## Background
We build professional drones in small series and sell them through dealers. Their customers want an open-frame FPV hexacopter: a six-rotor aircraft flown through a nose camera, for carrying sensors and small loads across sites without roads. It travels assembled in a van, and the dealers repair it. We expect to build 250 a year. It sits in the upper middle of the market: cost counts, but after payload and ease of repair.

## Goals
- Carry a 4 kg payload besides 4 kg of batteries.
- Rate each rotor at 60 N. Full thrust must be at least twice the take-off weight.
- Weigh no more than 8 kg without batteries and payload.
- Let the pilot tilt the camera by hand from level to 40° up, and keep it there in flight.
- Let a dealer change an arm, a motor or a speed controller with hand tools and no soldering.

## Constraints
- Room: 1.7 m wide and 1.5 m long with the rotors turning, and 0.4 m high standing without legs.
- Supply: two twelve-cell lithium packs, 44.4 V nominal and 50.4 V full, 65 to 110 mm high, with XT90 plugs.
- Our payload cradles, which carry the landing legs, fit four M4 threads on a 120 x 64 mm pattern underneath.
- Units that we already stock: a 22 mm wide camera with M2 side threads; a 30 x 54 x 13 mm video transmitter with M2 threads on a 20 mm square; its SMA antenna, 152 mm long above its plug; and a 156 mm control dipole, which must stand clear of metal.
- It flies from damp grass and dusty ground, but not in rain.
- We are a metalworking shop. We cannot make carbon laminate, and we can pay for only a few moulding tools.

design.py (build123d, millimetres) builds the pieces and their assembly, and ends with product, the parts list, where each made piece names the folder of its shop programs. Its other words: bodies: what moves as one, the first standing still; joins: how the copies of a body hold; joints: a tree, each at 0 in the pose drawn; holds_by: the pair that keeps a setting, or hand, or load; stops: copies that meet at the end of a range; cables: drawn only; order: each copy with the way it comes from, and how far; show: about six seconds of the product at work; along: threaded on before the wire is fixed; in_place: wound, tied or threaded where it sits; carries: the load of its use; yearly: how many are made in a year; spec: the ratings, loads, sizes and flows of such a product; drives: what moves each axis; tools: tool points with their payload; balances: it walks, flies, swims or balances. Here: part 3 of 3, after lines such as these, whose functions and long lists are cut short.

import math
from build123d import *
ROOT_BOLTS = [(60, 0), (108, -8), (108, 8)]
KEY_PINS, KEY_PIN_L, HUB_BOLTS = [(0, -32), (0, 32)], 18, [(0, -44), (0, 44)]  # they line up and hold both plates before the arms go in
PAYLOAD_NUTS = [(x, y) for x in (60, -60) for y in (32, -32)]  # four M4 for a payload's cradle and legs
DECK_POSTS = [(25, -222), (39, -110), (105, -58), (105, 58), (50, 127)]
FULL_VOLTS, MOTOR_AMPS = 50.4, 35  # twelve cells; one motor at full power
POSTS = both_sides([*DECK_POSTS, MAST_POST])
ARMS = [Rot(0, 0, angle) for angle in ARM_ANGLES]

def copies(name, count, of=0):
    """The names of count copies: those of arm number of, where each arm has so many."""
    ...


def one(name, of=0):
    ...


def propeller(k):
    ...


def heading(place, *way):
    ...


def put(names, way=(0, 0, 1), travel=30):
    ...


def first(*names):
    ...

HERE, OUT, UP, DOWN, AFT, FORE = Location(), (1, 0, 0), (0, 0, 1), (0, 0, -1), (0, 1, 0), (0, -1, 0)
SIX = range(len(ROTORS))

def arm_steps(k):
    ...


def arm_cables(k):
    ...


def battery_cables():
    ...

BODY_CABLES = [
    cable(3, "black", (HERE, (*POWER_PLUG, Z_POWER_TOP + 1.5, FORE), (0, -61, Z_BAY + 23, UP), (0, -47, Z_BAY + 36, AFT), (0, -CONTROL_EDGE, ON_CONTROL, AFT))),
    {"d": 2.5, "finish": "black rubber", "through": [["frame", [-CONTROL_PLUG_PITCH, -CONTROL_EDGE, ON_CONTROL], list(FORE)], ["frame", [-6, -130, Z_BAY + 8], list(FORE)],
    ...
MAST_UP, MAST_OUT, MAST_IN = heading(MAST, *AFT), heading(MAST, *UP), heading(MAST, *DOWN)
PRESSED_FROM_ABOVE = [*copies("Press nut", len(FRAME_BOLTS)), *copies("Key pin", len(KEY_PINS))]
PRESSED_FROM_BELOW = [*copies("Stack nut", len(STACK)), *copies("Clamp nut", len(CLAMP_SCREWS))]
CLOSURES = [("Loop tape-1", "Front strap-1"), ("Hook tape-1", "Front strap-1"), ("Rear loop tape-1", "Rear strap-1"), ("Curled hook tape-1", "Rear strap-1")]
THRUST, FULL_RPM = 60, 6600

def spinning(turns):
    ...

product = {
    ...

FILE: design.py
    # Battery rail, 44.4 V (50.4 V full): 42 to 50 A in hover at 15 kg, up to 6 x 35 = 210 A at full power, which is 105 A in each socket (90 A, 120 A peak) and 8 AWG pair.
    #   Two twelve-cell packs, charged together, lie side by side and touching under the straps. Their XT90-S plugs charge the capacitors through a resistor.
    #   Each motor: power board, 12 AWG pair, XT90 plug, its controller's twelve MOSFETs, three 14 AWG phase leads, MR60 plug. Back-EMF gives the rotor's place.
    #   Each controller measures its current on a shunt, holds it to 35 A, trips at 49 A, and backs off by its thermistor; it is built for 35 A.
    #   This rail has a surge diode and no fuse, since a blown one would drop the aircraft. The flight controller watches its voltage and adds up the six currents.
    # 12 V and 5 V, 1 A each: step-down converters behind a 2 A fuse on the power board, six-core lead to the flight controller. USB feeds only that board, by a diode.
    # Video transmitter (12 V, five pins), receiver (5 V, four) and camera (5 V, three): a lead each from the flight controller.
    #   Gyroscope and barometer: its own 3.3 V.
    # Signal: one two-way DShot lead from the flight controller to each speed controller, which makes its own 12 V and 3.3 V and answers with speed, current and temperature.
    # Stop: no button. Disarming by radio or a lost link ends all six signals; the battery plugs cut the supply.
    "cables": [*(lead for k in SIX for lead in arm_cables(k)), *battery_cables(), *BODY_CABLES],
    "order": [
        # The hub is built lying on its middle plate, with its two bolts a turn loose. Each arm slides into its notch and is bolted before it is let go.
        first("Middle plate-1"), put(PRESSED_FROM_ABOVE, UP, 25), put(PRESSED_FROM_BELOW, DOWN, 10), put("Root key-1", DOWN),
        {"group": "bottom plate", "steps": [first("Bottom plate-1"), put(copies("Payload nut", len(PAYLOAD_NUTS)), UP, 10)]},
        put("@bottom plate", DOWN), put(copies("Hub bolt", len(HUB_BOLTS)), DOWN),
        *(step for k in SIX for step in (put(one("Arm", k), heading(ARMS[k], *OUT), 100), put(copies("Arm bolt", len(ROOT_BOLTS), k), DOWN))),
        # The power board comes with its leads on, and these with their plugs and sockets.
        put("Lead clamp-1"),
        put(copies("Stack spacer", 4)), put("Power board-1"), put("Lead clamp-2"), put(copies("Clamp screw", 2), UP, 40), put(copies("Damper post", 4)),
        {"group": "flight controller", "steps": [first("Flight controller-1"), put(copies("Grommet", 4), UP, 10)]},
        put("@flight controller"), put(copies("Stack washer", 4)), put(copies("Stack screw", 4)), put("Receiver-1"),
        put(copies("Standoff", len(POSTS))), put(copies("Standoff screw", len(POSTS)), DOWN),
        {"group": "camera mount", "steps": [first("Cheek block-1"), put(copies("Block insert", 2), DOWN, 10), put("Camera cheek-1", OUT), put("Camera cheek-2", (-1, 0, 0)),
                                            put(copies("Cheek bolt", 2), OUT, 40), put(copies("Cheek nut", 2), (-1, 0, 0), 15)]},
        put("@camera mount"), put(copies("Block screw", 2), DOWN),
        *(step for k in SIX for step in arm_steps(k)),
        {"group": "deck", "steps": [first("Top deck-1"), put("Cable grommet-1", UP, 10), put(copies("Battery pad", 2))]},
        put(copies("Battery socket", 2)), put("@deck"), put(copies("Socket screw", 4)), put(copies("Deck screw", 2 * len(DECK_POSTS))),
        put("Camera-1", FORE, 40), *(put(copies(name, 2, side), (way, 0, 0), 10) for name in ("Camera washer", "Camera screw") for side, way in enumerate((1, -1))),
        {"group": "mast", "steps": [first("Mast-1"), put("Video transmitter-1", MAST_OUT), put(copies("Transmitter screw", 4), MAST_IN, 10),
                                    put("Antenna filter-1", MAST_OUT),
                                    put("Antenna jack-1", MAST_UP), put(copies("Jack screw", 2), MAST_UP, 15),
                                    put("Dipole bracket-1", OUT), put("Mast bolt-1", (-1, 0, 0), 45), put("Mast nut-1", OUT, 10), put("Dipole-1", OUT, 15)]},
        put("@mast"), put(copies("Mast screw", 2)), put(["Antenna plug-1", "Video antenna-1"], MAST_UP),
        *({"group": name, "steps": [first(name + "-1"), *(put(tape, FORE, 50) for tape, on in CLOSURES if on == name + "-1"), {"put": [one("Buckle", k)], "along": name + "-1"}]}
          for k, name in enumerate(("Front strap", "Rear strap"))),
        {"put": ["@Front strap", "@Rear strap"], "in_place": "threaded"},
        put(copies("Socket cap", 2)),
        put([propeller(k) for k in SIX], UP, 40), put(copies("Propeller washer", 6), UP, 20), put(copies("Propeller nut", 6), UP, 20),
    ],
    "show": [{"move": {"camera tilt": 30}, "seconds": 1},
             {"move": spinning(1), "seconds": 1.5},
             {"move": spinning(8), "seconds": 3, "steady": True},
             {"move": {**spinning(9), "camera tilt": 0}, "seconds": 1}],
    "carries": [{"on": copies("Battery pad", 2), "newtons": 100}, {"on": copies("Payload nut", len(PAYLOAD_NUTS)), "newtons": 100}],  # 4 kg of battery and of payload at full thrust, 2.5 g
    "spec": {"grams": 6100, "volts": FULL_VOLTS, "loads": [{"on": "Motor base-1", "newtons": THRUST, "way": list(UP)}]},
}
